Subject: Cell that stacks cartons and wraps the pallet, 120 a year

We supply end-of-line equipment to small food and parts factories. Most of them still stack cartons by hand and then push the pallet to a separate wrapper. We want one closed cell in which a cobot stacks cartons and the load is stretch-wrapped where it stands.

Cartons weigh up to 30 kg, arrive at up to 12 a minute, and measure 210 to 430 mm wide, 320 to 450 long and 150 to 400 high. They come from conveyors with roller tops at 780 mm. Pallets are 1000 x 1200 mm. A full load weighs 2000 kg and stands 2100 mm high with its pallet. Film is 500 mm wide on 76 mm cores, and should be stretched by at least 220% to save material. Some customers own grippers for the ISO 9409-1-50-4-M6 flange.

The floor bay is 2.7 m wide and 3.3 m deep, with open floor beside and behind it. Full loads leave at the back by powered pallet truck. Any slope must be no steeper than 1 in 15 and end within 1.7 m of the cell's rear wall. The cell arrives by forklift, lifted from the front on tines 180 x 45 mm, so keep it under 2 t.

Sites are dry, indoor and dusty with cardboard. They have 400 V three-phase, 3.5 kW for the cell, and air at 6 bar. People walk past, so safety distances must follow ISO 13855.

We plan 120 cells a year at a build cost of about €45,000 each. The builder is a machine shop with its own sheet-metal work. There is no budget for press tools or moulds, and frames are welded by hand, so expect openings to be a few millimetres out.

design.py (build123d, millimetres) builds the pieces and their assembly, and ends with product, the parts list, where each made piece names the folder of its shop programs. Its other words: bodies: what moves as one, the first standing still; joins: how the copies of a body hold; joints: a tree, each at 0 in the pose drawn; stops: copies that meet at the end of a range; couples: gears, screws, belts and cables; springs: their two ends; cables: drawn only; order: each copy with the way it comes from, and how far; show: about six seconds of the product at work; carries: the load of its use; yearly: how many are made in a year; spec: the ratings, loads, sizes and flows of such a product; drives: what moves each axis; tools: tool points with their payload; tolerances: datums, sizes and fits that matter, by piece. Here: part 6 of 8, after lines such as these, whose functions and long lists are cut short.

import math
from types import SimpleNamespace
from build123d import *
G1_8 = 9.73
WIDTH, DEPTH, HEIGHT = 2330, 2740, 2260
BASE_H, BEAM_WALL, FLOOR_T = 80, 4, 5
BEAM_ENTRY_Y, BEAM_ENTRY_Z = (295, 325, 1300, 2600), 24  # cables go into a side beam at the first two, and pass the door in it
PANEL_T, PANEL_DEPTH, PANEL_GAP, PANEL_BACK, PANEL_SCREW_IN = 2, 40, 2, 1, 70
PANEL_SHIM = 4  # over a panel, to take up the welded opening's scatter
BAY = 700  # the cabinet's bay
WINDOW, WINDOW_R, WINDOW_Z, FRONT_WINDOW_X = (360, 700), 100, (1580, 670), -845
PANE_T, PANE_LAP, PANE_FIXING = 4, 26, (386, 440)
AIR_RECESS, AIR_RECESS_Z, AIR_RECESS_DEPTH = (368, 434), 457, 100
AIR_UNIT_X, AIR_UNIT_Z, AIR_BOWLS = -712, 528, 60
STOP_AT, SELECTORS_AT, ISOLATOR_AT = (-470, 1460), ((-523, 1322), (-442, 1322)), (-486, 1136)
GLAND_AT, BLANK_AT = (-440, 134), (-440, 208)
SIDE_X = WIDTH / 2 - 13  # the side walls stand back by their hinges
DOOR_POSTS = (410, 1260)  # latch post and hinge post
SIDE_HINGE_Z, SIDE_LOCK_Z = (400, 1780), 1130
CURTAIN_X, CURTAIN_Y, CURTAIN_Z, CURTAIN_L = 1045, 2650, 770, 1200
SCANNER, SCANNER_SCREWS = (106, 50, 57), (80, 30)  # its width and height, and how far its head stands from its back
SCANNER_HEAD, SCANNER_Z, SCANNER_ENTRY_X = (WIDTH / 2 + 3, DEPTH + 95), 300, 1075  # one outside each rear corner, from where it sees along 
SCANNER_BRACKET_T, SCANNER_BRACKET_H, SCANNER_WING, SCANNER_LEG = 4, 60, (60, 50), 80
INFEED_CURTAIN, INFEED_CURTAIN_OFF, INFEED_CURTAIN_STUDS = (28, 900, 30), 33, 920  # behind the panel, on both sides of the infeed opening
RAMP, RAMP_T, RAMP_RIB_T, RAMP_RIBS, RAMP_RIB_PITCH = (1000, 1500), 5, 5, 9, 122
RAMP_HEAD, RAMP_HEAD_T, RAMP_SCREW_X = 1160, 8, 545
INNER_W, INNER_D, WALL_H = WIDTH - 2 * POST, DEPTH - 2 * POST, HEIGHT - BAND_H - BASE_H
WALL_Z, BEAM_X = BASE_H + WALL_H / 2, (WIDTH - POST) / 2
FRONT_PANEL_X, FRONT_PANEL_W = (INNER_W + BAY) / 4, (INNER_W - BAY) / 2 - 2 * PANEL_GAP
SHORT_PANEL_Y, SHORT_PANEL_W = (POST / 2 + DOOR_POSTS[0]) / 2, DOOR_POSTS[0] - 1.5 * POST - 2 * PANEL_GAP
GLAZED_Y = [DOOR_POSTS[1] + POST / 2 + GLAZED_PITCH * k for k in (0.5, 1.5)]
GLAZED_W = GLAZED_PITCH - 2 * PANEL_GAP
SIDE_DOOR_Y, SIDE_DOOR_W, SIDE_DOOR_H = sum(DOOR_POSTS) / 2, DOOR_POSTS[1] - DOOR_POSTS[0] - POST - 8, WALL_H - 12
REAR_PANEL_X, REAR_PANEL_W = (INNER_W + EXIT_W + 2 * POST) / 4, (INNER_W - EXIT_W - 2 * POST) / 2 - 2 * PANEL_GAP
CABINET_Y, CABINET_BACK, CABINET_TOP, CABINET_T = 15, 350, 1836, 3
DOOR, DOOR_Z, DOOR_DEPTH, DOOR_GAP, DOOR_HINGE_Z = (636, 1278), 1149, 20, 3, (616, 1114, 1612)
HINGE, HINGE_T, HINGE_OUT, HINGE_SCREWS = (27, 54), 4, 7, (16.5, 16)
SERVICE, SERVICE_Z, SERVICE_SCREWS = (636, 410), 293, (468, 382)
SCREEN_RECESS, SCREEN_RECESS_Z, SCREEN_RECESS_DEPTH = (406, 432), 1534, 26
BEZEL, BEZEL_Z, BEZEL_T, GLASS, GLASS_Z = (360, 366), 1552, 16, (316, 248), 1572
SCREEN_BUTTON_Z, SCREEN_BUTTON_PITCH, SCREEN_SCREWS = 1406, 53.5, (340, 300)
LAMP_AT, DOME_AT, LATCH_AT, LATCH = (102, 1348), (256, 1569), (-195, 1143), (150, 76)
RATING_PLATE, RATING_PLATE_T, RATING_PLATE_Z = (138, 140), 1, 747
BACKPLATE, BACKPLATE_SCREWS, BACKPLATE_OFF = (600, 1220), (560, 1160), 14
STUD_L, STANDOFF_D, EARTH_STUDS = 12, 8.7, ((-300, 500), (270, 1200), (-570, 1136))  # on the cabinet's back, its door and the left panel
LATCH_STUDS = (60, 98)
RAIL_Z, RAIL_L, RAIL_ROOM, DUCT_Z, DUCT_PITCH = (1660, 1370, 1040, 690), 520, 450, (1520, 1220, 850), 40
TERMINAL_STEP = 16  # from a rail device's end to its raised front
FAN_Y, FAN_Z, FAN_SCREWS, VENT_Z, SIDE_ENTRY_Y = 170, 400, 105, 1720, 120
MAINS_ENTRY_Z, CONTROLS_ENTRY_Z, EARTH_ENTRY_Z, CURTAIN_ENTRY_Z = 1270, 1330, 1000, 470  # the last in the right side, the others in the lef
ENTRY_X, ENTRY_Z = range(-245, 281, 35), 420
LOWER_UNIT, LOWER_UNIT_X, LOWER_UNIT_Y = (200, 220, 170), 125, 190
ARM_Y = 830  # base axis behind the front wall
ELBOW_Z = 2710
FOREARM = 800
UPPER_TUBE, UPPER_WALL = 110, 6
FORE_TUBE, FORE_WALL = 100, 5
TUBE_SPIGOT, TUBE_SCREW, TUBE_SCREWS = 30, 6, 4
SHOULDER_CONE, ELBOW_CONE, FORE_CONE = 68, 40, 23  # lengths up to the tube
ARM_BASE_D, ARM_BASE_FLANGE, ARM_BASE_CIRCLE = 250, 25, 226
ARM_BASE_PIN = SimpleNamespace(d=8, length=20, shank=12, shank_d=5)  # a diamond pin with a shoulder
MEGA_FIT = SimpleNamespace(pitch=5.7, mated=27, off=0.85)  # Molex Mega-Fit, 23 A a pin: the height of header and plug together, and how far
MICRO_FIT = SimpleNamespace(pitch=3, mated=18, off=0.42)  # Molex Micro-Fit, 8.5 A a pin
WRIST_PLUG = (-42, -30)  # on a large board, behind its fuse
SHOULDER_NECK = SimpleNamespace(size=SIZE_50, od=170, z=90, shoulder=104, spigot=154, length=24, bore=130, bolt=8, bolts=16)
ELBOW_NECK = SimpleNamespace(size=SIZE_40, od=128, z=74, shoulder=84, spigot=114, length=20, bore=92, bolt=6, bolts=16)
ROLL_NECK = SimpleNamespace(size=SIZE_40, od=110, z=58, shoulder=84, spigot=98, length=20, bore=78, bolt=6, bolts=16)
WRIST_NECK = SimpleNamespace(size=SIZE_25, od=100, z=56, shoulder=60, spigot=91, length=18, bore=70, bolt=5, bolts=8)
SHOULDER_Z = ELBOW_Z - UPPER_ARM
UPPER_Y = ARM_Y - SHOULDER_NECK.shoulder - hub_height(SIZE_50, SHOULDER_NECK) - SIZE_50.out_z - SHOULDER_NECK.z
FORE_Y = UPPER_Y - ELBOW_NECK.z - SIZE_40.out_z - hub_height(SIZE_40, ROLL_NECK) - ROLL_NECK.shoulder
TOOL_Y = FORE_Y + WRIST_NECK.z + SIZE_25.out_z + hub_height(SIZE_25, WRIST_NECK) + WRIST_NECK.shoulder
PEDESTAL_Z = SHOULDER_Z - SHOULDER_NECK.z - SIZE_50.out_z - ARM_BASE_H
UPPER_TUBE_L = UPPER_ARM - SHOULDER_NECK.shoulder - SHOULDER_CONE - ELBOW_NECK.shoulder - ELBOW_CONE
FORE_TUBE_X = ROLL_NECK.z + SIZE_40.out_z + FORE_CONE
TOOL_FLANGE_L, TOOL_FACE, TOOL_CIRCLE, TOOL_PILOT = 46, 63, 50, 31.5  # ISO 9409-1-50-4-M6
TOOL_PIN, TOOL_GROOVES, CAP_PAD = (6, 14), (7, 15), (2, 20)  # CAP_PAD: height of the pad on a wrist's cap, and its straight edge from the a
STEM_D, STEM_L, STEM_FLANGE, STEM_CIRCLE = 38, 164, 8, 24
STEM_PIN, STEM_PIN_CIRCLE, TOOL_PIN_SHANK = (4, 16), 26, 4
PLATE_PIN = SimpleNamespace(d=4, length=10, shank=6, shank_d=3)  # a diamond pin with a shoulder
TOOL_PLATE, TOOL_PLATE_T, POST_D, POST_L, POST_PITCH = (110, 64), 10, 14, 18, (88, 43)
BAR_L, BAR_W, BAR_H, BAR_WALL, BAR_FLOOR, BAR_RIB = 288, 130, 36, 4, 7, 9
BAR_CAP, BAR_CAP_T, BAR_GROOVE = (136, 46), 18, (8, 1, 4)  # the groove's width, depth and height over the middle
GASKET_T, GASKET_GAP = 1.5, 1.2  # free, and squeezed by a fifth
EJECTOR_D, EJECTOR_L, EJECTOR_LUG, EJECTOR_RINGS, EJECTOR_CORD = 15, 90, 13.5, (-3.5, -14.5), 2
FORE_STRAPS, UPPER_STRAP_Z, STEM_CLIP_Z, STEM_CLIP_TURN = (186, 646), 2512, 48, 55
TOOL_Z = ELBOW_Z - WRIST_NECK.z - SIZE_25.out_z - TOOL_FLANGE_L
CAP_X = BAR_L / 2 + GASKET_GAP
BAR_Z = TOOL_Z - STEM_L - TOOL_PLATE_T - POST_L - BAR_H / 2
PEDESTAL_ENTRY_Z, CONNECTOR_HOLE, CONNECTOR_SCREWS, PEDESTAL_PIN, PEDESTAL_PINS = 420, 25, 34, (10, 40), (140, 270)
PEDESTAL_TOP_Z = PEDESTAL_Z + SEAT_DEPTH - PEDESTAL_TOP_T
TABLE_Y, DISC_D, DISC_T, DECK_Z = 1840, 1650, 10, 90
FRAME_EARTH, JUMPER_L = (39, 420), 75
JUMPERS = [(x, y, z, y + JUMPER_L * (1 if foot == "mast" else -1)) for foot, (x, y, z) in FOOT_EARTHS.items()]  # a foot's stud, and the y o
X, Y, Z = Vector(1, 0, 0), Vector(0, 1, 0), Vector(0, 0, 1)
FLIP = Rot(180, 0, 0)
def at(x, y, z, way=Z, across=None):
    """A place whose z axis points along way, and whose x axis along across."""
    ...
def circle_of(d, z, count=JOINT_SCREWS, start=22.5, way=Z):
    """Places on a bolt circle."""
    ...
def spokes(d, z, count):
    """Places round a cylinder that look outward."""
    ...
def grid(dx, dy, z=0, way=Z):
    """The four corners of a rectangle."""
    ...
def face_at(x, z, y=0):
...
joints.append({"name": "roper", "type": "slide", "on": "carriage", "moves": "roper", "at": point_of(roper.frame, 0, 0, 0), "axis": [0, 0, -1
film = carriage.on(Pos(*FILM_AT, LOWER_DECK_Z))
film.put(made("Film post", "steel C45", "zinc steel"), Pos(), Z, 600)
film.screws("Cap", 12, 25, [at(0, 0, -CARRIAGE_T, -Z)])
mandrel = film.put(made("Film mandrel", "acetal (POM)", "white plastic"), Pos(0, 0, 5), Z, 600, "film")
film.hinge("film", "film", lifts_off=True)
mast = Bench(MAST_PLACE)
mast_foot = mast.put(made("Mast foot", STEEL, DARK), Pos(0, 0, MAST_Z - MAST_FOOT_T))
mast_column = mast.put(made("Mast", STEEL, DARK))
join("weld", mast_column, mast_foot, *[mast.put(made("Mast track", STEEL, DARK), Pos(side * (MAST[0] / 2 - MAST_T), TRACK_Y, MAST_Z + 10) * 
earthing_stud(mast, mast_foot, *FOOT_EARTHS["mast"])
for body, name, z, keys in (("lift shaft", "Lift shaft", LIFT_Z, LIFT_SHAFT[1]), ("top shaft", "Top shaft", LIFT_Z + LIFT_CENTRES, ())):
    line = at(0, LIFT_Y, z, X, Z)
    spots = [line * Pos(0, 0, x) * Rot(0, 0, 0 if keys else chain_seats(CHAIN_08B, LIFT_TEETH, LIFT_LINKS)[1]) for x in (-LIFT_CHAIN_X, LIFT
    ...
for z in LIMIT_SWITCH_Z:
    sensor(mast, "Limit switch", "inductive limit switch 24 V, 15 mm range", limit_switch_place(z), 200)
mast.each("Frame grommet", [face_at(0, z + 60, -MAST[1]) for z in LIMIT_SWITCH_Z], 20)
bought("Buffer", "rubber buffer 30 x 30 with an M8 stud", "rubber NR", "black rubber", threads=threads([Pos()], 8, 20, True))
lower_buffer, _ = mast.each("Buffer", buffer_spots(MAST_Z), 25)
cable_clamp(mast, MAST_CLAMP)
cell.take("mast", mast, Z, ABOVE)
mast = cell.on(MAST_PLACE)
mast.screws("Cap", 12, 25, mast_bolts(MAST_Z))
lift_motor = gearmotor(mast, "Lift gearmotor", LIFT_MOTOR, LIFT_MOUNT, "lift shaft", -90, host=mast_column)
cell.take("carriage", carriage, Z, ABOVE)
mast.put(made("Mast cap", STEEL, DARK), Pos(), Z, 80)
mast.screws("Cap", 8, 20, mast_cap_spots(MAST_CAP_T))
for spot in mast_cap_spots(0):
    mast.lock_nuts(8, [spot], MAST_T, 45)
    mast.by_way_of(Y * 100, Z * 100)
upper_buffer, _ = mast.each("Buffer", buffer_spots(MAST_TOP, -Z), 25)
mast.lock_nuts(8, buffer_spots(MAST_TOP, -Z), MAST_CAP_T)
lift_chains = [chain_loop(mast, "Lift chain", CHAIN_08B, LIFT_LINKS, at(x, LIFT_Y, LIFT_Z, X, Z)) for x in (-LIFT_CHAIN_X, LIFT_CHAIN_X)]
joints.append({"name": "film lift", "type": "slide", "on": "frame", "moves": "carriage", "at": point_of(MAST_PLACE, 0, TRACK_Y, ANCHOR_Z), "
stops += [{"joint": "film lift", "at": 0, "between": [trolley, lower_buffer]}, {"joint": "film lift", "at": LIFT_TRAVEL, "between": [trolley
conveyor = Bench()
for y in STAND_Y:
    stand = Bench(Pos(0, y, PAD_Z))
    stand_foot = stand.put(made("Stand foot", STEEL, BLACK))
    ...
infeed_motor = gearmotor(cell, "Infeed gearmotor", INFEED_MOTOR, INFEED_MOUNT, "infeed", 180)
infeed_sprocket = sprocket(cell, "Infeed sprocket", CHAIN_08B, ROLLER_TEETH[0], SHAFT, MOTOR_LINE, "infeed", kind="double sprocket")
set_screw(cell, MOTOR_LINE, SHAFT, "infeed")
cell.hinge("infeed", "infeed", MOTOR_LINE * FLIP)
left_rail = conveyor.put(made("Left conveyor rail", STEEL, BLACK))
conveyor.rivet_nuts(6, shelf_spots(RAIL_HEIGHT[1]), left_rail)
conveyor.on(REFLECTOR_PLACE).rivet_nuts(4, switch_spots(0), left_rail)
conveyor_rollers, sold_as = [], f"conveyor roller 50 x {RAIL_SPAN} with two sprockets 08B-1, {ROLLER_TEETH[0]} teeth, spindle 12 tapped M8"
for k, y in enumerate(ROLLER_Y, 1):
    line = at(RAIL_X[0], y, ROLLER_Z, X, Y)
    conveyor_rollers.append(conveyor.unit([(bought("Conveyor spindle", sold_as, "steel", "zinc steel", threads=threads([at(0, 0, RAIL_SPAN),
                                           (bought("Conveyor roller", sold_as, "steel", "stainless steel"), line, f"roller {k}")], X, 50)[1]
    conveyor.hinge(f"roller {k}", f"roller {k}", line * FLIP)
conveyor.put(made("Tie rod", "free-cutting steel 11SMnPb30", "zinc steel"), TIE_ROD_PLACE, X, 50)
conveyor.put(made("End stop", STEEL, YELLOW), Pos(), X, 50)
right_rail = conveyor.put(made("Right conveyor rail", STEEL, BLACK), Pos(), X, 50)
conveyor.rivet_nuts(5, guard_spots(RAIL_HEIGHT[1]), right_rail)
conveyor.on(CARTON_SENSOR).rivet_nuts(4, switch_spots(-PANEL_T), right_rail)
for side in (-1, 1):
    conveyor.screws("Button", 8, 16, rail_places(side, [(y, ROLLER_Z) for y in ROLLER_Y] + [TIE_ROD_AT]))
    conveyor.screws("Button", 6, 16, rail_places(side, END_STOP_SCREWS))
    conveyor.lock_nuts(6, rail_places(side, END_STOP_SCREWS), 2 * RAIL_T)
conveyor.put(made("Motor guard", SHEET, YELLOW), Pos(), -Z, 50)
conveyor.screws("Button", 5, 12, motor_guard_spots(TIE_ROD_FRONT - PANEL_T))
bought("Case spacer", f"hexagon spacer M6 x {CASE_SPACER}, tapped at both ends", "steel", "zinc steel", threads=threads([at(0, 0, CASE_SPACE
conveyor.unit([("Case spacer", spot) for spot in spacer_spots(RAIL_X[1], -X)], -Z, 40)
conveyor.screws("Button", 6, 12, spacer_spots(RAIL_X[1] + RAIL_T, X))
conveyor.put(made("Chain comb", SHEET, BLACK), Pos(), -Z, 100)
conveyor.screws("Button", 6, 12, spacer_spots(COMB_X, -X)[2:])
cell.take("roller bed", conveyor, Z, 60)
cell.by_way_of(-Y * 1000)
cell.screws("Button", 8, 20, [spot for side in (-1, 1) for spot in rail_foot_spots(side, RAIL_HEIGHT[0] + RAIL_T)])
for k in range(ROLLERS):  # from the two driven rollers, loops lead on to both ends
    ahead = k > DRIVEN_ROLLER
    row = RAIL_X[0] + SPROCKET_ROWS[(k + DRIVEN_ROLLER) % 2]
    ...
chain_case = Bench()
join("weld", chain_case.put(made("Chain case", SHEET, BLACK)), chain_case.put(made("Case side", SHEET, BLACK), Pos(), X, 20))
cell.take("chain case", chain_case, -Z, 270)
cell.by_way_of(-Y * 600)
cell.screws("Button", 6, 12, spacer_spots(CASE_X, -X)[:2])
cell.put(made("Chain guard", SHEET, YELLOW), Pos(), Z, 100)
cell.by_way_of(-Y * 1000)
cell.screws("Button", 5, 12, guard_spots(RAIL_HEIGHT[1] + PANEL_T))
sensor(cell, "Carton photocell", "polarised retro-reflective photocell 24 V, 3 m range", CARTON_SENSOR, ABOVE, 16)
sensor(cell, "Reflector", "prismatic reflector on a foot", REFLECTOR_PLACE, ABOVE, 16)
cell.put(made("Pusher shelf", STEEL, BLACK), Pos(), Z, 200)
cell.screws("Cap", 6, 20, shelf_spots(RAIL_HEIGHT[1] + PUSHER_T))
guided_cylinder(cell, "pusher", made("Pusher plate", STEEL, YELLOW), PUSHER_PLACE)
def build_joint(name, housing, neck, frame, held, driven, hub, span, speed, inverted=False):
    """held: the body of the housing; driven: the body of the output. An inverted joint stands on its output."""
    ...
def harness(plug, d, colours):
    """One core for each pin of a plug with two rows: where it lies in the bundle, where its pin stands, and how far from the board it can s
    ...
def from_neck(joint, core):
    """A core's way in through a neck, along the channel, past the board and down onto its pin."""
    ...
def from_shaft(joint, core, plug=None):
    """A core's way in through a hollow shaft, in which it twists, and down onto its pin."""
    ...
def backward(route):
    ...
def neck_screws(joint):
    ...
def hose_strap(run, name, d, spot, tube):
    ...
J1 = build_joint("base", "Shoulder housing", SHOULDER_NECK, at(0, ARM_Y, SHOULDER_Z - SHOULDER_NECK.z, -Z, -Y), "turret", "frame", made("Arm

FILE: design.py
J2 = build_joint("shoulder", "Shoulder housing", SHOULDER_NECK, at(0, UPPER_Y + SHOULDER_NECK.z, SHOULDER_Z, Y, Z), "upper arm", "turret", made("Shoulder hub", ALU, PALE), [-180, 180], 120, True)
J3 = build_joint("elbow", "Elbow housing", ELBOW_NECK, at(0, UPPER_Y - ELBOW_NECK.z, ELBOW_Z, -Y, -Z), "upper arm", "elbow", made("Elbow hub", ALU, PALE), [-70, 250], 120)

J4 = build_joint("roll", "Roll housing", ROLL_NECK, at(ROLL_NECK.z, FORE_Y, ELBOW_Z, X, Y), "elbow", "forearm", made("Forearm cone", ALU, BLACK), [-180, 180], 150)
J5 = build_joint("pitch", "Wrist housing", WRIST_NECK, at(FOREARM, FORE_Y + WRIST_NECK.z, ELBOW_Z, Y, -X), "forearm", "wrist", made("Wrist hub", ALU, PALE), [-180, 180], 180)
J6 = build_joint("flange", "Wrist housing", WRIST_NECK, at(FOREARM, TOOL_Y, ELBOW_Z - WRIST_NECK.z, -Z, -Y), "wrist", "hand", made("Tool flange", ALU, PALE), [-360, 360], 180)

join("press", pedestal_top, cell.on(Pos(0, ARM_Y, 0) * Rot(0, 0, -90)).diamond_pin(**vars(ARM_BASE_PIN), spot=base_pin(PEDESTAL_Z - ARM_BASE_PIN.shank)))
cell.take("base joint", J1.bench, Z, 1100)
for spot in circle_of(ARM_BASE_CIRCLE, PEDESTAL_TOP_Z, way=-Z):
    cell.on(Pos(0, ARM_Y, 0)).screws("Cap", 12, 45, [spot])
cell.take("shoulder joint", J2.bench, -Y, 40)
neck_screws(J1)
upper_tube = Bench(J2.mouth * Pos(0, 0, SHOULDER_CONE), "upper arm")
upper_tube_copy = upper_tube.put(made("Upper arm tube", ALU, BLACK))
hose_strap(upper_tube, "Upper strap", UPPER_TUBE, at(0, UPPER_Y, UPPER_STRAP_Z, Z, -X), upper_tube_copy)
join("glue", upper_tube_copy,
     upper_tube.put(made("Shoulder cone", ALU, BLACK), Pos(0, 0, -SHOULDER_CONE), -Z, 40),
     upper_tube.put(made("Elbow cone", ALU, BLACK), Pos(0, 0, UPPER_TUBE_L + ELBOW_CONE) * FLIP, Z, 40))
upper_tube.screws("Sunk", TUBE_SCREW, 16, spokes(UPPER_TUBE, TUBE_SPIGOT / 2, TUBE_SCREWS) + spokes(UPPER_TUBE, UPPER_TUBE_L - TUBE_SPIGOT / 2, TUBE_SCREWS))
cell.take("upper arm tube", upper_tube, Z, 600)
neck_screws(J2)
cell.take("elbow joint", J3.bench, Z, 100)
neck_screws(J3)
cell.take("roll joint", J4.bench, -Y, 100)
neck_screws(J4)
fore_tube = cell.on(at(FORE_TUBE_X, FORE_Y, ELBOW_Z, X), "forearm")
fore_tube_copy = fore_tube.put(made("Forearm tube", ALU, BLACK), Pos(), Z, 60)
join("glue", J4.hub, fore_tube_copy)
for x in FORE_STRAPS:
    hose_strap(fore_tube, "Forearm strap", FORE_TUBE, at(x, FORE_Y, ELBOW_Z, X, Z), fore_tube_copy)
fore_tube.screws("Sunk", TUBE_SCREW, 12, spokes(FORE_TUBE, TUBE_SPIGOT / 2, TUBE_SCREWS))
cell.take("pitch joint", J5.bench, X, 60)
neck_screws(J5)
cell.take("flange joint", J6.bench, Y, 60)
neck_screws(J6)

# Gripper
pinned = Bench(at(FOREARM, TOOL_Y, TOOL_Z, -Z), "hand")
stem_copy = pinned.put(made("Gripper stem", ALU, "aluminium"))
centring, clocking = stem_pin_spots(STEM_L - STEM_PIN[1] / 2)[0], stem_pin_spots(STEM_L - PLATE_PIN.shank)[1]
join("press", stem_copy, pinned.on(STEM_TOOL_PIN * FLIP).diamond_pin(*TOOL_PIN, STEM_FLANGE, Pos(), shank_d=TOOL_PIN_SHANK), *pinned.dowels(*STEM_PIN, [centring]),
     pinned.diamond_pin(**vars(PLATE_PIN), spot=clocking))
stem = cell.on(pinned.frame, "hand")
stem.take("gripper stem", pinned, Z, 30)
for spot in circle_of(TOOL_CIRCLE, STEM_FLANGE, 4, 0):
    stem.screws("Cap", 6, 20, [spot])
join("clamp", stem_copy, stem.put(bought("Stem clip", "hose clip for a 38 mm tube and a 20 mm conduit", "PA6", "black plastic"), Pos(0, 0, STEM_CLIP_Z) * Rot(0, 0, -STEM_CLIP_TURN), Z, STEM_L))
stem.put(made("Gripper plate", ALU, "aluminium"), Pos(0, 0, STEM_L), Z, 30)
stem.screws("Cap", 6, 20, circle_of(STEM_CIRCLE, STEM_L + TOOL_PLATE_T, 4, 45))
gripper = Bench(Pos(FOREARM, TOOL_Y, BAR_Z), "hand")
gripper.put(made("Gripper bar", "aluminium 6063-T6", "aluminium"))
for name, side in (("Bar cap", -1), ("Ported bar cap", 1)):
    gripper.put(made("Bar gasket", "rubber NBR", "black rubber"), at(side * (CAP_X - GASKET_GAP / 2) - GASKET_T / 2, 0, 0, X), side * X, 30)
    gripper.put(made(name, ALU, BLACK), Rot(0, 0, 90 - 90 * side) * Pos(CAP_X, 0, 0), side * X, 30)
    gripper.screws("Cap", 4, 20, bar_end_spots(side * (CAP_X + BAR_CAP_T - 6), side * X))
for k, (y, _) in enumerate(bar_chambers(), 1):
    ejector = Bench(gripper.frame * at(CAP_X + BAR_CAP_T, y, 0, X, Z), "hand")
    ejector.put(bought("Ejector", "multistage vacuum ejector cartridge 15 x 90, 45 l/min at 6 bar", "PA6", "black plastic", 15))
    for z in EJECTOR_RINGS:
        ejector.lay(bought("Ejector O ring", f"ORING {EJECTOR_D - 1.6 * EJECTOR_CORD:g}x{EJECTOR_CORD}", "rubber NBR", "black rubber"), Pos(0, 0, z), "opened")
    gripper.take(f"ejector {k}", ejector, X, EJECTOR_L + 5)
    gripper.screws("Button", 4, 10, [at(CAP_X + BAR_CAP_T + 3, y, -EJECTOR_LUG, X)])
gripper.each(bought("Push in fitting", "push-in fitting M5 for a 6 mm tube", "brass", "nickel", 6, threads=threads([Pos()], 5, 4, True)),
             [at(CAP_X + BAR_CAP_T / 2, y, BAR_CAP[1] / 2) for y, _ in bar_chambers()], 10)
gripper.each(bought("Vacuum switch", "miniature vacuum switch M5, 24 V, set to -40 kPa", "brass", "nickel", 8, threads=threads([Pos()], 5, BAR_WALL, True)), vacuum_switch_spots(), 10)
gripper.each(bought("Suction cup", "bellows suction cup 40 mm with ball valve, silicone, G1/8 male, 42 N", "silicone", "#1f3f9e rubber", 20, threads=threads([Pos()], G1_8, BAR_FLOOR, True)), cup_spots(), 12)
gripper.each(made("Gripper post", ALU, "aluminium"), grid(*POST_PITCH, BAR_H / 2), 10)
cell.take("gripper", gripper, -Z, 40)
cell.on(gripper.frame, "hand").screws("Cap", 6, 40, grid(*POST_PITCH, BAR_H / 2 + POST_L + TOOL_PLATE_T))


# Control cabinet
def panel_device(run, spot, sold_as, *parts):
    """A 22 mm device with its nut. Each part is (name, finish); the first has the threaded neck."""
    device = run.on(spot)
    names = [bought(name, sold_as, "PA6", finish) for name, finish in parts]
    pieces[names[0]]["threads"] = threads([Pos()], 22, 14, True)
    fitted = device.unit([(name, Pos()) for name in names], Z, 90)
    device.each("Panel nut", [at(0, 0, -PANEL_T, -Z)], 80)
    return fitted


def clinch_studs(run, sheet, spots):
    """Pressed in flush from the outside before the sheet is coated; each place is on the inner face."""
    pieces["Clinch stud"] = {"bought": f"STUD M4x{STUD_L}", "finish": DARK}
    join("press", sheet, *run.unit([("Clinch stud", spot * Pos(0, 0, -PANEL_T)) for spot in spots], -Vector(way_of(spots[0])), 20))


def stud_nuts(run, spots, travel=20, grip=PANE_T):
    pieces["Nut M4"] = {"bought": "ISO4032 M4", "finish": "zinc steel"}
    run.each("Nut M4", [spot * Pos(0, 0, grip) for spot in spots], travel)


def earth_stud(run, sheet, spot):
    """Masked from the coat. Its nut clamps a wire's ring terminal, which is left off"""
    clinch_studs(run, sheet, [spot])
    stud_nuts(run, [spot], grip=0)


def hang(run, door_body, spots):
    """Black butt hinges on the outside; each place is on a pin's line, with the fixed leaf toward +x."""
    sold_as = "surface butt hinge 54 x 54, zinc, black"
    for spot in spots:
        hinge = run.on(spot)
        hinge.unit([(bought("Fixed leaf", sold_as, "zinc", BLACK), Pos()), (bought("Moving leaf", sold_as, "zinc", BLACK), Pos(), door_body)], -Y, 20)
        hinge.screws("Button", 4, 12, hinge_spots(0, 0, 1, -HINGE_T))
        hinge.screws("Button", 4, 12, hinge_spots(0, 0, -1, -HINGE_T), door_body)


cabinet = Bench()
cabinet_floor = cabinet.put(made("Cabinet floor", SHEET, DARK), Pos(0, 0, BASE_H))
shell = cabinet.put(made("Cabinet shell", SHEET, DARK))
keeper = cabinet.put(made("Door keeper", SHEET, DARK), Pos(PANEL_T - BAY / 2, CABINET_Y + DOOR_DEPTH, LATCH_AT[1]), -Y, 100)
pieces["Clinch standoff"] = {"bought": f"STANDOFF M6x{PANEL_T + BACKPLATE_OFF}", "finish": "zinc steel"}
join("press", shell, *cabinet.unit([("Clinch standoff", Pos(0, 0, DOOR_Z) * spot) for spot in backplate_spots(CABINET_BACK)], Y, 30))
earth_stud(cabinet, shell, face_at(*EARTH_STUDS[0], CABINET_BACK - PANEL_T))
cabinet_roof = cabinet.put(made("Cabinet roof", SHEET, DARK), Pos(0, 0, CABINET_TOP - CABINET_T))
cabinet_frame = cabinet.put(made("Cabinet frame", SHEET, DARK), Pos(0, CABINET_Y, 0), -Y, 50)
join("weld", shell, cabinet_floor, keeper, cabinet_roof, cabinet_frame)
for place in LOWER_UNIT_PLACES:
    cabinet.on(Pos(0, 0, BASE_H) * place).rivet_nuts(5, lower_unit_spots(0), cabinet_floor)
    cabinet.by_way_of(Z * 200, -Y * 400)
cabinet.on(Pos(0, CABINET_Y, SERVICE_Z)).rivet_nuts(6, service_spots(), cabinet_frame)
cabinet.on(Pos(0, CABINET_Y, DOOR_Z)).rivet_nuts(4, door_hinge_spots(1), cabinet_frame)
cabinet.each("Grommet", side_entries() + back_entries(), 20)
cell.take("cabinet", cabinet, Z, 20)
cell.by_way_of(-Y * 500)
for spot in cabinet_bolts(BASE_H + CABINET_T):
    cell.screws("Cap", 8, 20, [spot])
    cell.by_way_of((-spot.position.X, 0, 100), -Y * 400)
fan = cell.on(fan_place())
fan.put(bought("Fan", "fan 120 x 38, 24 V 6 W", "PBT", "black plastic", 250, threads=threads(grid(FAN_SCREWS, FAN_SCREWS), 4, 12)), Pos(0, 0, -PANEL_T), -Z, 200)
fan.screws("Button", 4, 10, grid(FAN_SCREWS, FAN_SCREWS))
LOWER_UNITS = (("Arm supply", "power supply 48 V 3 kW, current limited to 63 A, with brake chopper and three 25 A output fuses", 6000),
               ("Arm controller", "robot controller 24 V with fieldbus master, safe stop, safe speed and safe zones, 16 inputs and 16 outputs", 3500))
for (name, sold_as, grams), place in zip(LOWER_UNITS, LOWER_UNIT_PLACES):
    unit = cell.on(Pos(0, 0, BASE_H) * place)
    unit.put(bought(name, sold_as, "steel, FR4", "zinc steel", grams), Pos(), Z, 60)
    unit.by_way_of(-Y * 400)
    unit.screws("Button", 5, 12, lower_unit_spots(2))
    unit.by_way_of(Z * 200, -Y * 400)

SWITCHGEAR = {  # width, height, depth, poles; finish; grams; as sold
    "Breakers": ((108, 85, 72, 6), "white plastic", 700, "six miniature circuit breakers, C16 and C6, 400 V"),
    "Mains filter": ((60, 125, 100, 4), "aluminium", 900, "three-phase mains filter 400 V 16 A"),
    "Control supply": ((64, 125, 118, 4), "aluminium", 900, "power supply 24 V 10 A, 240 W"),
    "Safety relay": ((68, 100, 115, 6), "yellow plastic", 450, "two-channel safety controller 24 V, 32 inputs, prompt and delayed outputs, manual reset, category 3"),
    "Output relay": ((46, 100, 115, 4), "yellow plastic", 250, "safety output relay 24 V 6 A, two force-guided contacts in series, with feedback contact"),
    "Contactor": ((46, 80, 90, 3), "grey plastic", 380, "safety contactor 400 V 18 A, coil 24 V"),
    "Controller": ((210, 100, 82, 12), "dark grey plastic", 700, "programmable controller 24 V, 24 inputs and 16 outputs"),
    "Fuse block": ((72, 90, 70, 6), "grey plastic", 250, "six fuse terminals 24 V, 1 to 4 A"),
    "Inverter": ((84, 180, 150, 5), "dark grey plastic", 1300, "frequency inverter 400 V 0.75 kW with safe torque off and brake output"),
    "Terminal strip": ((224, 56, 48, 36), "#c9c4b4 plastic", 400, "36 feed-through and earth terminals 6.2 wide, 4 mm2, 32 A"),
    "Signal strip": ((210, 100, 66, 60), "#c9c4b4 plastic", 650, "60 three-level terminals 3.5 wide, 180 ways, 1.5 mm2, 15 A"),
}
RAIL_ROWS = (("Breakers", "Mains filter", "Contactor", "Contactor", "Control supply"), ("Safety relay", "Output relay", "Controller", "Fuse block"),
             ("Inverter",) * 4, ("Terminal strip", "Signal strip"))
backplate, devices = Bench(Pos(0, BACKPLATE_Y, 0)), {}
backplate.on(Pos(0, 0, DOOR_Z)).rivet_nuts(5, backplate_nuts(), backplate.put(made("Backplate", "galvanised steel DX51D", "zinc steel"), Pos(0, 0, DOOR_Z)))
for z in DUCT_Z:
    duct = backplate.on(face_at(0, z))
    duct.put(bought("Wiring duct", f"slotted wiring duct 40 x 40, {RAIL_L} long", "PVC", "#8fa3b8 plastic"), Pos(), Z, 60)
    duct.screws("Button", 5, 12, rail_spots(2))
for z, row in zip(RAIL_Z, RAIL_ROWS):
    rail = backplate.on(face_at(0, z))
    rail_copy = rail.put(bought("DIN rail", f"mounting rail EN 60715, 35 x 7.5, {RAIL_L} long", "steel", "zinc steel"), Pos(), Z, 60)
    rail.screws("Button", 5, 12, rail_spots(1))
    x, gap = -RAIL_ROOM / 2, min(30, (RAIL_ROOM - sum(SWITCHGEAR[name][0][0] for name in row)) / (len(row) - 1))
    for name in row:
        (width, height, depth, _), finish, grams, sold_as = SWITCHGEAR[name]
        device = rail.put(bought(name, sold_as + ", rail clip", "PC, copper", finish, grams), Pos(x + width / 2, 0, 0), Z, 60)
        devices[device] = SimpleNamespace(x=x + width / 2, z=z, width=width, height=height, wires=0)
        join("clamp", device, rail_copy)
        x += width + gap
cell.take("backplate", backplate, -Y, 500)
cell.screws("Cap", 6, 12, [Pos(0, 0, DOOR_Z) * spot for spot in backplate_spots(BACKPLATE_Y)])

door = Bench(Pos(0, CABINET_Y, DOOR_Z), "cabinet door")
door_sheet = door.put(made("Cabinet door", SHEET, DARK))
RECESS_Y = PANEL_T + SCREEN_RECESS_DEPTH
join("weld", door_sheet, door.put(made("Screen recess", SHEET, DARK), Pos(0, RECESS_Y, SCREEN_RECESS_Z - DOOR_Z) * Rot(0, 0, 180), Y, 50))
latch_studs = [on_door(*LATCH_AT, PANEL_T) * spot for spot in grid(*LATCH_STUDS, 0, -Z)[::3]]
clinch_studs(door, door_sheet, latch_studs)
earth_stud(door, door_sheet, on_door(*EARTH_STUDS[1], PANEL_T) * FLIP)
door.rivet_nuts(4, door_hinge_spots(-1), door_sheet)
screen, sold_as = door.on(on_door(0, BEZEL_Z, RECESS_Y - PANEL_T)), "15 inch touch panel 24 V with emergency stop, three buttons and USB"

screen_case, glass, *buttons = screen.unit([
    (bought("Screen case", sold_as, "ABS", "black plastic", 3200, threads=threads(grid(*SCREEN_SCREWS, 0, -Z), 4, 10)), Pos()),
    (bought("Screen glass", sold_as, "glass", "#cfe0f8 plastic"), at(0, GLASS_Z - BEZEL_Z, BEZEL_T)),
    (bought("Screen stop", sold_as, "PA6", "#d83a1c plastic"), screen_button(-2)),
    (bought("Screen pause button", sold_as, "PC", "#ffb030 plastic"), screen_button(0)),
    *[(bought("Screen button", sold_as, "stainless steel", "stainless steel"), screen_button(k)) for k in (-1, 1)]], Z, 80)
join("glue", screen_case, glass)
join("press", screen_case, *buttons)
screen.screws("Cap", 4, 10, grid(*SCREEN_SCREWS, -PANEL_T, -Z))
panel_device(door, on_door(*LAMP_AT, RECESS_Y - PANEL_T), "pilot lamp 22 mm, green, 24 V", ("Power lamp", "#20e070 plastic"))
panel_device(door, on_door(*DOME_AT), "dome antenna 46 mm for remote service", ("Antenna dome", "white plastic"))
join("glue", door_sheet, door.put(made("Rating plate", "aluminium 5052-H32", "aluminium"), on_door(0, RATING_PLATE_Z), -Y, 20))
cell.take("cabinet door", door, -Y, 200)
DOOR_PIN = (DOOR[0] + DOOR_GAP) / 2
hang(cell, "cabinet door", [Pos(DOOR_PIN, CABINET_Y, z) for z in DOOR_HINGE_Z])
inside, paddle = cell.on(door.frame, "cabinet door"), "flush paddle latch 150 x 76 with lock, black"
THROUGH_SERVICE_OPENING = ((-LATCH_AT[0], 0, 0), (0, 0, SERVICE_Z + 60 - LATCH_AT[1]), -Y * 300)
_, latch_bolt = inside.unit([(bought("Latch case", paddle, "PA6", "black plastic"), on_door(*LATCH_AT)), (bought("Latch bolt", paddle, "steel", "zinc steel"), on_door(*LATCH_AT), "latch")], Y, 70)
inside.by_way_of(*THROUGH_SERVICE_OPENING)
stud_nuts(inside, latch_studs, 70)
inside.by_way_of(*THROUGH_SERVICE_OPENING)
service = cell.on(Pos(0, CABINET_Y, SERVICE_Z))
service.put(made("Service panel", SHEET, DARK), Pos(), -Y, 50)
service.screws("Button", 6, 16, service_spots(-PANEL_T))
cell.hinge("cabinet door", "cabinet door", Pos(DOOR_PIN, CABINET_Y - HINGE_OUT, DOOR_HINGE_Z[1]), range=[0, 157], after={"latch": BOLT_THROW}, holds_by=[latch_bolt, keeper])
stops.append({"joint": "cabinet door", "at": 0, "between": [door_sheet, keeper]})
joints.append({"name": "latch", "type": "slide", "on": "cabinet door", "moves": "latch", "at": [LATCH_AT[0], CABINET_Y - BOLT_Z + 4, LATCH_AT[1]], "axis": [1, 0, 0], "range": [0, BOLT_THROW]})


# Walls
def hang_panel(name, built, hosts, width, height, screw_y, lane=0):
    """Screwed from inside the cell to rivet nuts in the hosts below and above; lane is where there is room to reach down behind it."""
    here, spots = cell.on(built.frame), panel_spots(width, height, screw_y)
    for host, row, gap in zip(hosts, (spots[:2], spots[2:]), (0, PANEL_SHIM)):
        here.rivet_nuts(6, [spot * Pos(0, 0, -PANEL_T - gap) for spot in row], host)
    if built.steps:
        here.take(name, built, -Y, 300)
    else:
        here.put(made(name, SHEET, DARK), Pos(), -Y, 100)
    clear = 110 if height > HEADER_H else 60
    for spot in spots[2:]:
        here.put(bought("Shim pack", f"pack of shim washers 6.4 x 18, {PANEL_SHIM} thick", "steel", "zinc steel"), spot * Pos(0, 0, -PANEL_T - PANEL_SHIM), Y, clear)
        here.by_way_of(X * (lane - spot.position.X))
    for spot, length in zip(spots, (16, 16, 20, 20)):
        here.screws("Button", 6, length, [spot], sunk=2)
        here.by_way_of(Y * clear, X * (lane - spot.position.X))


def glaze(run, sheet):
    pieces["Rivet"] = {"bought": f"RIVET 4x{PANEL_T + PANE_T}", "finish": "aluminium"}
    for z in WINDOW_Z:
        join("glue", sheet, run.put(made("Pane", "PC", "clear"), at(0, PANEL_T, z - WALL_Z, Y), Y, 60))
        run.each("Rivet", pane_spots(0, z - WALL_Z), 20)


hang_panel("Header panel", Bench(Pos(0, PANEL_BACK, CABINET_TOP + HEADER_H / 2)), (cabinet_roof, front_band), HEADER_W, HEADER_H, FRONT_SCREW_Y)
right = Bench(Pos(FRONT_PANEL_X, PANEL_BACK, WALL_Z))
curtain_studs = [place * spot for place in infeed_curtain_places() for spot in infeed_curtain_spots(0)]
clinch_studs(right, right.put(made("Right front panel", SHEET, DARK)), curtain_studs)
sold_as = f"safety light curtain type 4, {INFEED_CURTAIN[1]} high, 14 mm resolution, 10 ms, with partial gating and a slotted foot, 24 V"
right.each(bought("Infeed curtain", sold_as, "aluminium", "#f09a1c paint", 900), infeed_curtain_places(), 60)
stud_nuts(right, curtain_studs, 40)
hang_panel("right front panel", right, (front_beam, front_band), FRONT_PANEL_W, WALL_H, FRONT_SCREW_Y, FRONT_PANEL_W / 2 - 50)
left = Bench(Pos(-FRONT_PANEL_X, PANEL_BACK, WALL_Z))
left_sheet = left.put(made("Left front panel", SHEET, DARK))
recess = left.on(Pos(0, PANEL_T + AIR_RECESS_DEPTH, AIR_RECESS_Z - WALL_Z) * Rot(0, 0, 180))
join("weld", left_sheet, recess.put(made("Air recess", SHEET, DARK), Pos(), -Y, 50))
window = on_left_panel(FRONT_WINDOW_X, WINDOW_Z[0], PANEL_T) * FLIP
window_studs = [window * spot for spot in grid(*PANE_FIXING)]
clinch_studs(left, left_sheet, window_studs)
earth_stud(left, left_sheet, on_left_panel(*EARTH_STUDS[2], PANEL_T) * FLIP)
left.put(made("Pane", "PC", "clear"), window, Y, 60)
stud_nuts(left, window_studs)
air, sold_as = left.on(on_left_panel(AIR_UNIT_X, AIR_UNIT_Z, AIR_RECESS_DEPTH)), "air filter, regulator and lubricator G1/2 with gauge and quick coupler, 10 bar"
join("press", *air.unit([
    (bought("Air unit body", sold_as, "aluminium", "#b4c2c4 paint", 1100, threads=threads([at(k * AIR_BOWLS / 2, 0, 0, -Z) for k in (-1, 1)], 6, 12) + threads(AIR_PORTS, 22, 12)), Pos()),
    (bought("Air unit knob", sold_as, "acetal", "#1668d8 plastic"), AIR_KNOB),
    (bought("Air unit dial", sold_as, "PC", "#dcecf8 plastic"), at(-AIR_BOWLS / 2 - 2, -14, 2 * AIR_AXIS + 18)),
    *[(bought(name, sold_as, "brass", "nickel", threads=threads([Pos()], 22, 10, True)), port) for name, port in zip(("Air inlet", "Air outlet"), AIR_PORTS)]], Z, 150)[:3])
recess.screws("Cap", 6, 12, air_unit_spots())
recess.each("Grommet", [at(-AIR_OUTLET[0], AIR_OUTLET[1], -AIR_RECESS[1] / 2 - PANEL_T - 1, -Z)], 20)
STOP_BUTTON = "mushroom stop button 40 in a yellow collar 68, for a 22 mm hole, latching, 2 NC 24 V", ("Stop collar", "#f0cc18 plastic"), ("Stop head", "#d83a1c plastic")
RESET_BUTTON = "push button 22 mm, blue, 1 NO 24 V", ("Reset button", "#1668d8 plastic")
panel_device(left, on_left_panel(*STOP_AT), *STOP_BUTTON)
for spot in SELECTORS_AT:
    join("press", *panel_device(left, on_left_panel(*spot), "selector switch 22 mm, two positions, square plate", ("Selector body", "black plastic"), ("Selector knob", "#d8dcdc plastic")))
panel_device(left, on_left_panel(*ISOLATOR_AT), "main isolator 400 V 25 A, three poles, lockable, with earth terminal and shroud, 22 mm fixing",
             ("Isolator body", "#f0cc18 plastic"), ("Isolator knob", "#b81c18 plastic"), ("Isolator tag", "#1668d8 plastic"))
panel_device(left, on_left_panel(*GLAND_AT), "cable gland M22 for a 10 mm cable", ("Cable gland", "white plastic"))
panel_device(left, on_left_panel(*BLANK_AT), "blanking plug M22", ("Blanking plug", "black plastic"))
hang_panel("left front panel", left, (front_beam, front_band), FRONT_PANEL_W, WALL_H, FRONT_SCREW_Y)

for hand, side in SIDES.items():
    w = walls[side]
    short = Bench(wall(side, SHORT_PANEL_Y))
    short.put(made("Short side panel", SHEET, DARK))
    panel_device(short, SIDE_RESET, *RESET_BUTTON)
    hang_panel(f"{hand} short panel", short, (w.beam, w.band), SHORT_PANEL_W, WALL_H, SIDE_SCREW_Y)
    for y in GLAZED_Y:
        glazed = Bench(wall(side, y))
        glaze(glazed, glazed.put(made("Glazed side panel", SHEET, DARK)))
        hang_panel(f"{hand} panel at {y:g}", glazed, (w.beam, w.band), GLAZED_W, WALL_H, SIDE_SCREW_Y)
    lock = cell.on(wall(side, DOOR_POSTS[0], SIDE_X - PANEL_DEPTH, BASE_H))
    interlock = lock.put(bought("Door interlock", "magnetic guard lock 24 V with two safety channels and an escape release, 500 N", "PA6, steel", "#b81c18 plastic", 600), Pos(0, 0, SIDE_LOCK_Z - BASE_H), Y, 60)
    lock.screws("Cap", 5, 25, lock_spots(13), sunk=15)
    body = f"{hand.lower()} door"
    side_door = Bench(wall(side, SIDE_DOOR_Y), body)
    leaf = side_door.put(made(f"{hand} door", SHEET, YELLOW))
    glaze(side_door, leaf)
    side_door.rivet_nuts(4, leaf_hinge_spots(side), leaf)
    pull = side_door.put(bought("Door pull", "push-in flush pull 40 x 110", "PA6", "black plastic"), pull_place(side), -Y, 40)
    join("press", leaf, pull)  # it snaps in by barbs that aren't drawn
    bought("Door armature", "armature with coded tag for a magnetic guard lock", "steel", "nickel", threads=threads(armature_spots(0), 4, 10))
    armature = side_door.put("Door armature", armature_place(side), Y, 60)
    side_door.on(armature_place(side)).screws("Button", 4, 10, armature_spots(-PANEL_T))
    cell.on(side_door.frame).take(body, side_door, -Y, 100)
    pins = [side_door.frame * Pos(side * (SIDE_DOOR_W / 2 + 2), 0, z - WALL_Z) * Rot(0, 90 - 90 * side, 0) for z in SIDE_HINGE_Z]
    hang(cell, body, pins)
    cell.hinge(body, body, pins[0] * Pos(0, -HINGE_OUT, 0), range=[0, 178], holds_by=[interlock, armature])
    stops.append({"joint": body, "at": 0, "between": [armature, interlock]})
    rear = Bench(Pos(side * REAR_PANEL_X, DEPTH - PANEL_BACK, WALL_Z) * Rot(0, 0, 180))
    rear.rivet_nuts(6, [on_rear_panel(side, x) for x in SCANNER_LEG_X], rear.put(made(f"{hand} rear panel", SHEET, DARK)))
    rear.each("Grommet", [on_rear_panel(side, SCANNER_ENTRY_X)], 20)
    curtain, sold_as = Pos(side * (REAR_PANEL_X - CURTAIN_X), PANEL_T, CURTAIN_Z - WALL_Z), f"safety light curtain type 4, {CURTAIN_L} high, 24 V, with brackets"
    rear.unit([(bought("Light curtain", sold_as, "aluminium", "#f09a1c paint", 1800, threads=threads([face_at(0, k * CURTAIN_L / 3) for k in (-1, 1)], 6, 12)), curtain),
               (bought("Light curtain cap", sold_as, "PA6", "black plastic"), curtain)], Y, 60)
    rear.screws("Button", 6, 12, curtain_spots(side))
    if side < 0:
        panel_device(rear, REAR_STOP, *STOP_BUTTON)
        panel_device(rear, REAR_RESET, *RESET_BUTTON)
    hang_panel(f"{hand} rear panel", rear, (rear_beam, w.header), REAR_PANEL_W, WALL_H, FRONT_SCREW_Y)

# Exit ramp and scanners, which are bolted on where the cell stands
ramp = Bench()
ramp_head = ramp.put(made("Ramp head", STEEL, DARK), Pos(0, DEPTH, 0))
ribs = ramp.unit([(made("Ramp rib", STEEL, DARK), Pos((k - (RAMP_RIBS - 1) / 2) * RAMP_RIB_PITCH, 0, 0)) for k in range(RAMP_RIBS)], Y, 50)
join("weld", ramp_head, *ribs)
join("weld", ramp.put(made("Ramp", "structural steel S355", DARK), RAMP_PLACE, Z, 50), *ribs)
cell.take("ramp", ramp, Y, 200)
cell.screws("Cap", 8, 25, ramp_screws(DEPTH + RAMP_HEAD_T, BASE_H / 2))
bought("Scanner", "safety laser scanner type 3, 270 degrees, 3 m protective field, 24 V", "aluminium, PC", "#f0cc18 paint", 700, threads=threads(grid(*SCANNER_SCREWS, 0, -Z), 5, 10))
for hand, side in SIDES.items():
    scanner = Bench()
    scanner.put(made("Scanner bracket", STEEL, DARK), Pos(0, 0, SCANNER_Z) * Rot(0, 90 - 90 * side, 0) * SCANNER_FRAME)
    scanner.on(scanner_place(side)).put("Scanner", Pos(), Z, 30)
    scanner.on(scanner_place(side)).screws("Cap", 5, 12, grid(*SCANNER_SCREWS, -SCANNER_BRACKET_T, -Z))
    cell.take(f"{hand} scanner", scanner, Y, 100)
    cell.screws("Button", 6, 20, [at(side * x, SCANNER_LEG_Y, SCANNER_Z, Y) for x in SCANNER_LEG_X])

# What the cell works on
join("rests", cell.put(bought("Pallet", "block pallet 1000 x 1200", "pine", "pine", prop=True), Pos(0, TABLE_Y, DECK_Z), Z, ABOVE, "table"), disc)
join("rests", cell.on(film.frame).put(bought("Film roll", "stretch film 500 mm on a 76 mm core", "LDPE", "#e4eaee plastic", prop=True), Pos(0, 0, 15), Z, ABOVE, "film"), mandrel)


# Rails
#   400 V three-phase, 16 A, 3.5 kW over a working cycle: mains lead, isolator, breakers, filter, then two safety contactors in series to the inverters and the arm supply.
#   48 V, limited to 63 A in the arm supply: by the base connector from board to board through the four large joints. Each pole has three cores of 4 mm2 beside the CAN pair,
#     one on each pin, so that no core or pin carries over 21 A. With the reducer's loss, base or shoulder takes 60 A for rated torque at full speed, and 63 A for peak torque
#     at 90 degrees a second; the arm controller shares the 63 A out between the joints, and slows a move that would take more.
#     A large motor has twelve tails of 1.5 mm2, 17.5 A each at its peak of 70 A; a small one has six of 0.75 mm2, 8 A each.
#     The wrist has two cores of 0.75 mm2 a pole, behind a 15 A fuse on the roll joint's board. The last board's free socket takes the bus's 120 ohm end plug, which is left off
#   24 V, 10 A, ahead of the contactors: control supply, fuse block, and a fused branch each to safety relay, controller and screen, arm controller, fan, and sensors.
#     The sixth branch goes through the output relay, and only then feeds the controller's outputs for the valves and the cutter.
#   Air, 6 bar: air unit, exhaust valve, valve block, and both ends of roper, pusher, wiper and film clamp. The three ejectors are fed from the branch ahead of the exhaust valve,
#     and their valves stay as they are at a stop, so that the carton is held.
#   Earth: mains lead, the isolator's earth terminal, and from there to its panel and to the terminal strip; from the strip to the motors, the arm supply and studs on the cabinet,
#     its door and the floor plate, and on to pedestal, mast and conveyor.
# Terminals
#   Terminal strip, 28 of 36: four motors 16, two brakes 4, arm supply 4, earth leads 4.
#   Signal strip, 142 of 180: door locks with resets 16, curtains 20, scanners 16, exit and pedestal stops with reset 10, table, limit and carton sensors 15, carriage 7,
#     end switches 12, slip ring 4, valve block 18, exhaust valve 8, cutter 2, fan 2, arm controller 12.
# Loads
#   Each joint's motor and brake: plugged into the joint's drive board, which also reads both encoder rings.
#   Table, lift, stretch and infeed motors with their brakes: one inverter each, through the terminal strip, in screened cables of their own.
#   Controller inputs: two table and two limit switches, dancer sensor, pressure switch, selectors, and both end switches of pusher, wiper,
#     roper (by the carriage's box) and film clamp (by the slip ring). The three vacuum switches: arm controller inputs, through the conduit.
#   The table starts only with the wiper home, the arm lifts a carton only with the pusher home, and the wire heats only with the clamp shut and the table at home.
#   Valves and the cutter's hot wire: controller outputs. The exhaust valve's two solenoids and the output relay: the safety relay's prompt outputs, each with its feedback.
# Stops
#   Four stop buttons (front, screen, pedestal, exit), two door interlocks, two light curtains and two scanners go to the safety relay, each by two channels.
#   At once it vents the four air drives and opens the output relay, and has arm and inverters brake on a ramp, which the cups can hold a carton through;
#   0.8 s later it takes their torque off and drops the contactors, and the brakes close on what already stands. The controllers stay alive.
#   Nothing starts again until the reset button is pressed beside the door or exit that was passed, from where the floor is seen; then the air comes back softly.
def along(d, *corners, body="frame"):
    """A cable's points on straight runs between corners, which it rounds at 3.3 diameters."""
    corners = [Vector(corner) for corner in corners]
    ways = [(b - a).normalized() for a, b in zip(corners, corners[1:])]
    points = [(corners[0], ways[0])]
    for corner, before, after in zip(corners[1:], ways, ways[1:]):
        reach = 3.3 * d * math.tan(math.radians(before.get_angle(after)) / 2)
        points += [(corner - before * reach, before), (corner + after * reach, after)]
    return Bench(body=body).route(*((*point, way) for point, way in points + [(corners[-1], ways[-1])]))


def lead(d, *corners, finish="grey rubber", body="frame"):
    cable(d, along(d, *corners, body=body), finish)


def wire(one, other, finish):
    """From one device on the backplate to another, in the ducts."""
    ends, lane = [], len(cables) % 6
    y, lift = BACKPLATE_Y - 12 - 4.5 * lane, 5 * (len(cables) % 3 - 1)
    for device, far in ((devices[one], devices[other]), (devices[other], devices[one])):
        duct = min(DUCT_Z, key=lambda z: abs(z - device.z) + 0.6 * abs(z - far.z))
        gaps = [x for k in range(12) if abs((x := (k - 5.5) * DUCT_PITCH) - device.x) < device.width / 2 - 2]
        x, device.wires = gaps[device.wires % len(gaps)], device.wires + 1
        ends.append([(x, y, device.z + math.copysign(device.height / 2, duct - device.z)), (x, y, duct + lift)])
    (_, near), (_, far) = ends
    riser = math.copysign(RAIL_L / 2 + 18, near[0] + far[0])
    between = [(riser, y, near[2]), (riser, y, far[2])] if near[2] != far[2] else []
    lead(3.5, *([ends[0][0], ends[1][0]] if near == far else [*ends[0], *between, *ends[1][::-1]]), finish=finish)


STRIP, SIGNALS, INVERTERS = "Terminal strip-1", "Signal strip-1", [f"Inverter-{k}" for k in range(1, 5)]
for pair in (("Breakers-1", "Mains filter-1"), ("Mains filter-1", "Contactor-1"), ("Contactor-1", "Contactor-2"), ("Breakers-1", "Control supply-1"), ("Contactor-2", STRIP),
             *(("Contactor-2", inverter) for inverter in INVERTERS), *((inverter, STRIP) for inverter in INVERTERS)):
    wire(*pair, "black rubber")
for pair in (*(("Fuse block-1", device) for device in ("Control supply-1", "Safety relay-1", "Output relay-1", "Controller-1", SIGNALS)), ("Output relay-1", "Controller-1"),
             *(("Safety relay-1", device) for device in ("Contactor-1", "Contactor-2", "Output relay-1", "Controller-1", SIGNALS, *INVERTERS)),
             *(("Controller-1", device) for device in (SIGNALS, *INVERTERS))):
    wire(*pair, "blue rubber")

STRIP_Z = devices[STRIP].z - devices[STRIP].height / 2
SIGNALS_Z = devices[SIGNALS].z - devices[SIGNALS].height / 2 + TERMINAL_STEP  # the entries of its front level
WIRE_Y, SIGNAL_Y = BACKPLATE_Y - 26, BACKPLATE_Y - 48
UNIT_TOP, CHANNEL_Z = BASE_H + CABINET_T + LOWER_UNIT[2], BASE_H + 7
EARTH, GUARD = "#7fb52a rubber", "yellow rubber"


def field(entry, y, shift=0, strip=SIGNALS, lift=0):
    """From one of the two strips out through one of the cabinet's back grommets, as far as y; shift and lift are its place in the grommet."""
    x, z, layer = ENTRY_X[entry] + shift, ENTRY_Z + lift, (SIGNAL_Y if strip == SIGNALS else WIRE_Y) + shift + 2 * lift
    start, low = devices[strip].x + ENTRY_X[entry] / 3 + shift, devices[strip].z - devices[strip].height / 2
    return (start, layer, low), (start, layer, low - 30), (x, layer, z + 60), (x, layer, z), (x, y, z)


def across(side, entry, y, lane, shift=0, strip=SIGNALS, lift=0):
    """On from the grommet, over a fork channel, and down under a cable cover along the line y = lane."""
    return (*field(entry, y, shift, strip), (ENTRY_X[entry] + shift, y, CHANNEL_Z + lift), (side * 375, y, CHANNEL_Z + lift), (side * 435, lane, CHANNEL_Z + lift),
            (side * 497, lane, CHANNEL_Z + lift), (side * 540, lane, BEAM_ENTRY_Z + lift))


def through_beam(side, entry, y, holes, x, shift=0, aside=(0, 0), strip=SIGNALS):
    """On into a side beam, along it at x, and out again; aside is the place in the two grommets."""
    near, far, z = BEAM_ENTRY_Y[holes[0]] + aside[0], BEAM_ENTRY_Y[holes[1]] - aside[0], BEAM_ENTRY_Z + aside[1]
    return *across(side, entry, y, near, shift, strip, aside[1]), (side * x, near, z), (side * x, far, z)


def on_front(spot, depth):
    return spot[0], PANEL_BACK + depth, spot[1]


# Mains and the controls on the front
isolator, breakers, relay, controller = on_front(ISOLATOR_AT, 75), devices["Breakers-1"], devices["Safety relay-1"], devices["Controller-1"]
lead(10, (GLAND_AT[0] - 24, -110, 5), (GLAND_AT[0] - 15, -66, 5), on_front(GLAND_AT, -65), on_front(GLAND_AT, 130), (isolator[0], 131, isolator[2]), isolator, finish="#8d9698 rubber")
lead(9, (isolator[0], 66, isolator[2] + 9), (isolator[0], 66, MAINS_ENTRY_Z - 60), (isolator[0], SIDE_ENTRY_Y, MAINS_ENTRY_Z), (-312, SIDE_ENTRY_Y, MAINS_ENTRY_Z), (-312, WIRE_Y, 1450),
     (-312, WIRE_Y, 1765), (breakers.x, WIRE_Y, 1765), (breakers.x, WIRE_Y, breakers.z + breakers.height / 2), finish="black rubber")
for (spot, depth, device), shift in zip(((STOP_AT, 52, relay), (SELECTORS_AT[0], 60, controller), (SELECTORS_AT[1], 60, controller)), (0, 4.2, -4.2)):
    y, x, low = SIDE_ENTRY_Y + shift, device.x + 3 * shift + 10, device.z - device.height / 2
    jog = [(-400, y, spot[1]), (-380, y, CONTROLS_ENTRY_Z)] if abs(spot[1] - CONTROLS_ENTRY_Z) < 20 else [(spot[0], y, CONTROLS_ENTRY_Z)]
    lead(4, on_front(spot, depth), (spot[0], y, spot[1]), *jog, (-290, y, CONTROLS_ENTRY_Z), (x, y + 60, low - 35), (x, SIGNAL_Y + shift, low - 35), (x, SIGNAL_Y + shift, low))
SCREEN_BACK, SCREEN_STOP_X = CABINET_Y + SCREEN_RECESS_DEPTH + 45, screen_button(-2).position.X
cable(7, along(7, (120, SCREEN_BACK, 1470), (120, SCREEN_BACK + 35, 1470), (240, SCREEN_BACK + 35, 1470), body="cabinet door")
      + along(7, (300, 200, 1380), (300, 280, 1380), (300, 280, 1465), (40, 280, 1465), (40, 280, controller.z + controller.height / 2)), "grey rubber")
cable(4, along(4, (SCREEN_STOP_X, SCREEN_BACK, SCREEN_BUTTON_Z), (SCREEN_STOP_X, SCREEN_BACK + 35, SCREEN_BUTTON_Z), (240, SCREEN_BACK + 35, SCREEN_BUTTON_Z), body="cabinet door")
      + along(4, (312, 200, 1320), (312, 262, 1320), (312, 262, 1455), (relay.x, 262, 1455), (relay.x, 262, relay.z + relay.height / 2)), GUARD)  # the screen's stop has a lead of its own
for spot, y, z in ((LAMP_AT, SCREEN_BACK - 5, 1400), (DOME_AT, CABINET_Y + 40, 1569)):
    lead(3, (spot[0], y, spot[1]), (spot[0], SCREEN_BACK + 22, spot[1]), (LAMP_AT[0], SCREEN_BACK + 22, z), (LAMP_AT[0], SCREEN_BACK, z), body="cabinet door")
(back_x, back_z), (door_x, door_z), (panel_x, panel_z) = EARTH_STUDS
lead(4, (panel_x, PANEL_BACK + STUD_L, panel_z), (panel_x, 50, panel_z), (isolator[0] - 9, 50, panel_z), finish=EARTH)
lead(4, (isolator[0], 50, isolator[2] - 9), (isolator[0], 50, EARTH_ENTRY_Z), (-400, SIDE_ENTRY_Y, EARTH_ENTRY_Z), (-320, SIDE_ENTRY_Y, EARTH_ENTRY_Z), (-320, WIRE_Y, 900), (-320, WIRE_Y, 620),
     (-215, WIRE_Y, 620), (-215, WIRE_Y, STRIP_Z), finish=EARTH)  # the supply's earth, from the isolator to the strip
lead(4, *field(8, FRAME_EARTH[1], FRAME_EARTH[0] - ENTRY_X[8], STRIP), (*FRAME_EARTH, FLOOR_T + STUD_L), finish=EARTH)
for x, y, z, floor_y in JUMPERS:
    lead(4, (x, floor_y, FLOOR_T + STUD_L), (x, floor_y, z + 35), (x, y, z + 35), (x, y, z + STUD_L), finish=EARTH)
lead(4, (-222, WIRE_Y + 14, STRIP_Z), (-222, WIRE_Y + 14, back_z), (back_x, WIRE_Y + 14, back_z), (back_x, CABINET_BACK - STUD_L, back_z), finish=EARTH)
cable(4, along(4, (door_x, CABINET_Y + STUD_L, door_z), (door_x, 60, door_z), (door_x, 60, 1000), body="cabinet door")
      + along(4, (300, 220, 900), (300, 220, 620), (-10, 220, 620), (-10, WIRE_Y - 6, 620), (-10, WIRE_Y - 6, STRIP_Z)), EARTH)
lead(3, (20, SIGNAL_Y - 14, SIGNALS_Z), (20, SIGNAL_Y - 14, 600), (-330, FAN_Y + 50, 600), (-330, FAN_Y + 50, FAN_Z + 60))

# The arm: supply, controller, base connector, and up inside the pedestal
BUS, WRIST_BUS = (harness(plug, d, ["red"] * pins + ["grey"] + ["black"] * pins + ["grey"]) for plug, d, pins in ((MEGA_FIT, 3, 3), (MICRO_FIT, 1.5, 2)))  # 48 V, CAN, 0 V, CAN
MOTOR_TAILS = {"large": (0, harness(MEGA_FIT, 2, ["orange"] * 12)), "small": (-MICRO_FIT.pitch / 2, harness(MICRO_FIT, 1.5, ["orange"] * 6))}  # a small motor shares its plug with the brake
BRAKE_LEAD = SimpleNamespace(d=2, pin=Vector(), straight=MICRO_FIT.mated)
for x, y, z, d, finish in ((-LOWER_UNIT_X, WIRE_Y - 11, STRIP_Z, 8, "black rubber"), (LOWER_UNIT_X, SIGNAL_Y - 14, SIGNALS_Z, 5, "blue rubber"), (LOWER_UNIT_X + 33, SIGNAL_Y - 14, SIGNALS_Z, 5, GUARD)):
    lead(d, (x, y, z), (x, y, UNIT_TOP), finish=finish)
lead(13, (-60, LOWER_UNIT_Y, UNIT_TOP), (-60, LOWER_UNIT_Y, UNIT_TOP + 55), (60, LOWER_UNIT_Y, UNIT_TOP + 55), (60, LOWER_UNIT_Y, UNIT_TOP), finish="red rubber")
lead(13, (40, 250, UNIT_TOP), (40, 250, ENTRY_Z - 80), (ENTRY_X[7], 280, ENTRY_Z), point_of(connector.frame, 0, 0, 62))
for core in BUS:
    (_, (x, y, z), _), *inside = from_shaft(J1, core)
    start = point_of(connector.frame, core.aside, core.over, -14)
    up = along(core.d, start, (start[0], ARM_Y - core.over, start[2]), (start[0], ARM_Y - core.over, PEDESTAL_ENTRY_Z + 100))
    cable(core.d, up + cell.route((x, y, PEDESTAL_Z - 100, Z), (x, y, z, Z)) + inside, core.finish)
    for leaves, enters in ((from_neck(J1, core), from_shaft(J2, core)), (from_neck(J2, core), from_neck(J3, core)), (from_shaft(J3, core), from_neck(J4, core))):
        cable(core.d, backward(leaves) + enters, core.finish)
for core in WRIST_BUS:
    for inner, outer, plug in ((J4, J5, WRIST_PLUG), (J5, J6, None)):
        cable(core.d, backward(from_shaft(inner, core, plug)) + from_neck(outer, core), core.finish)
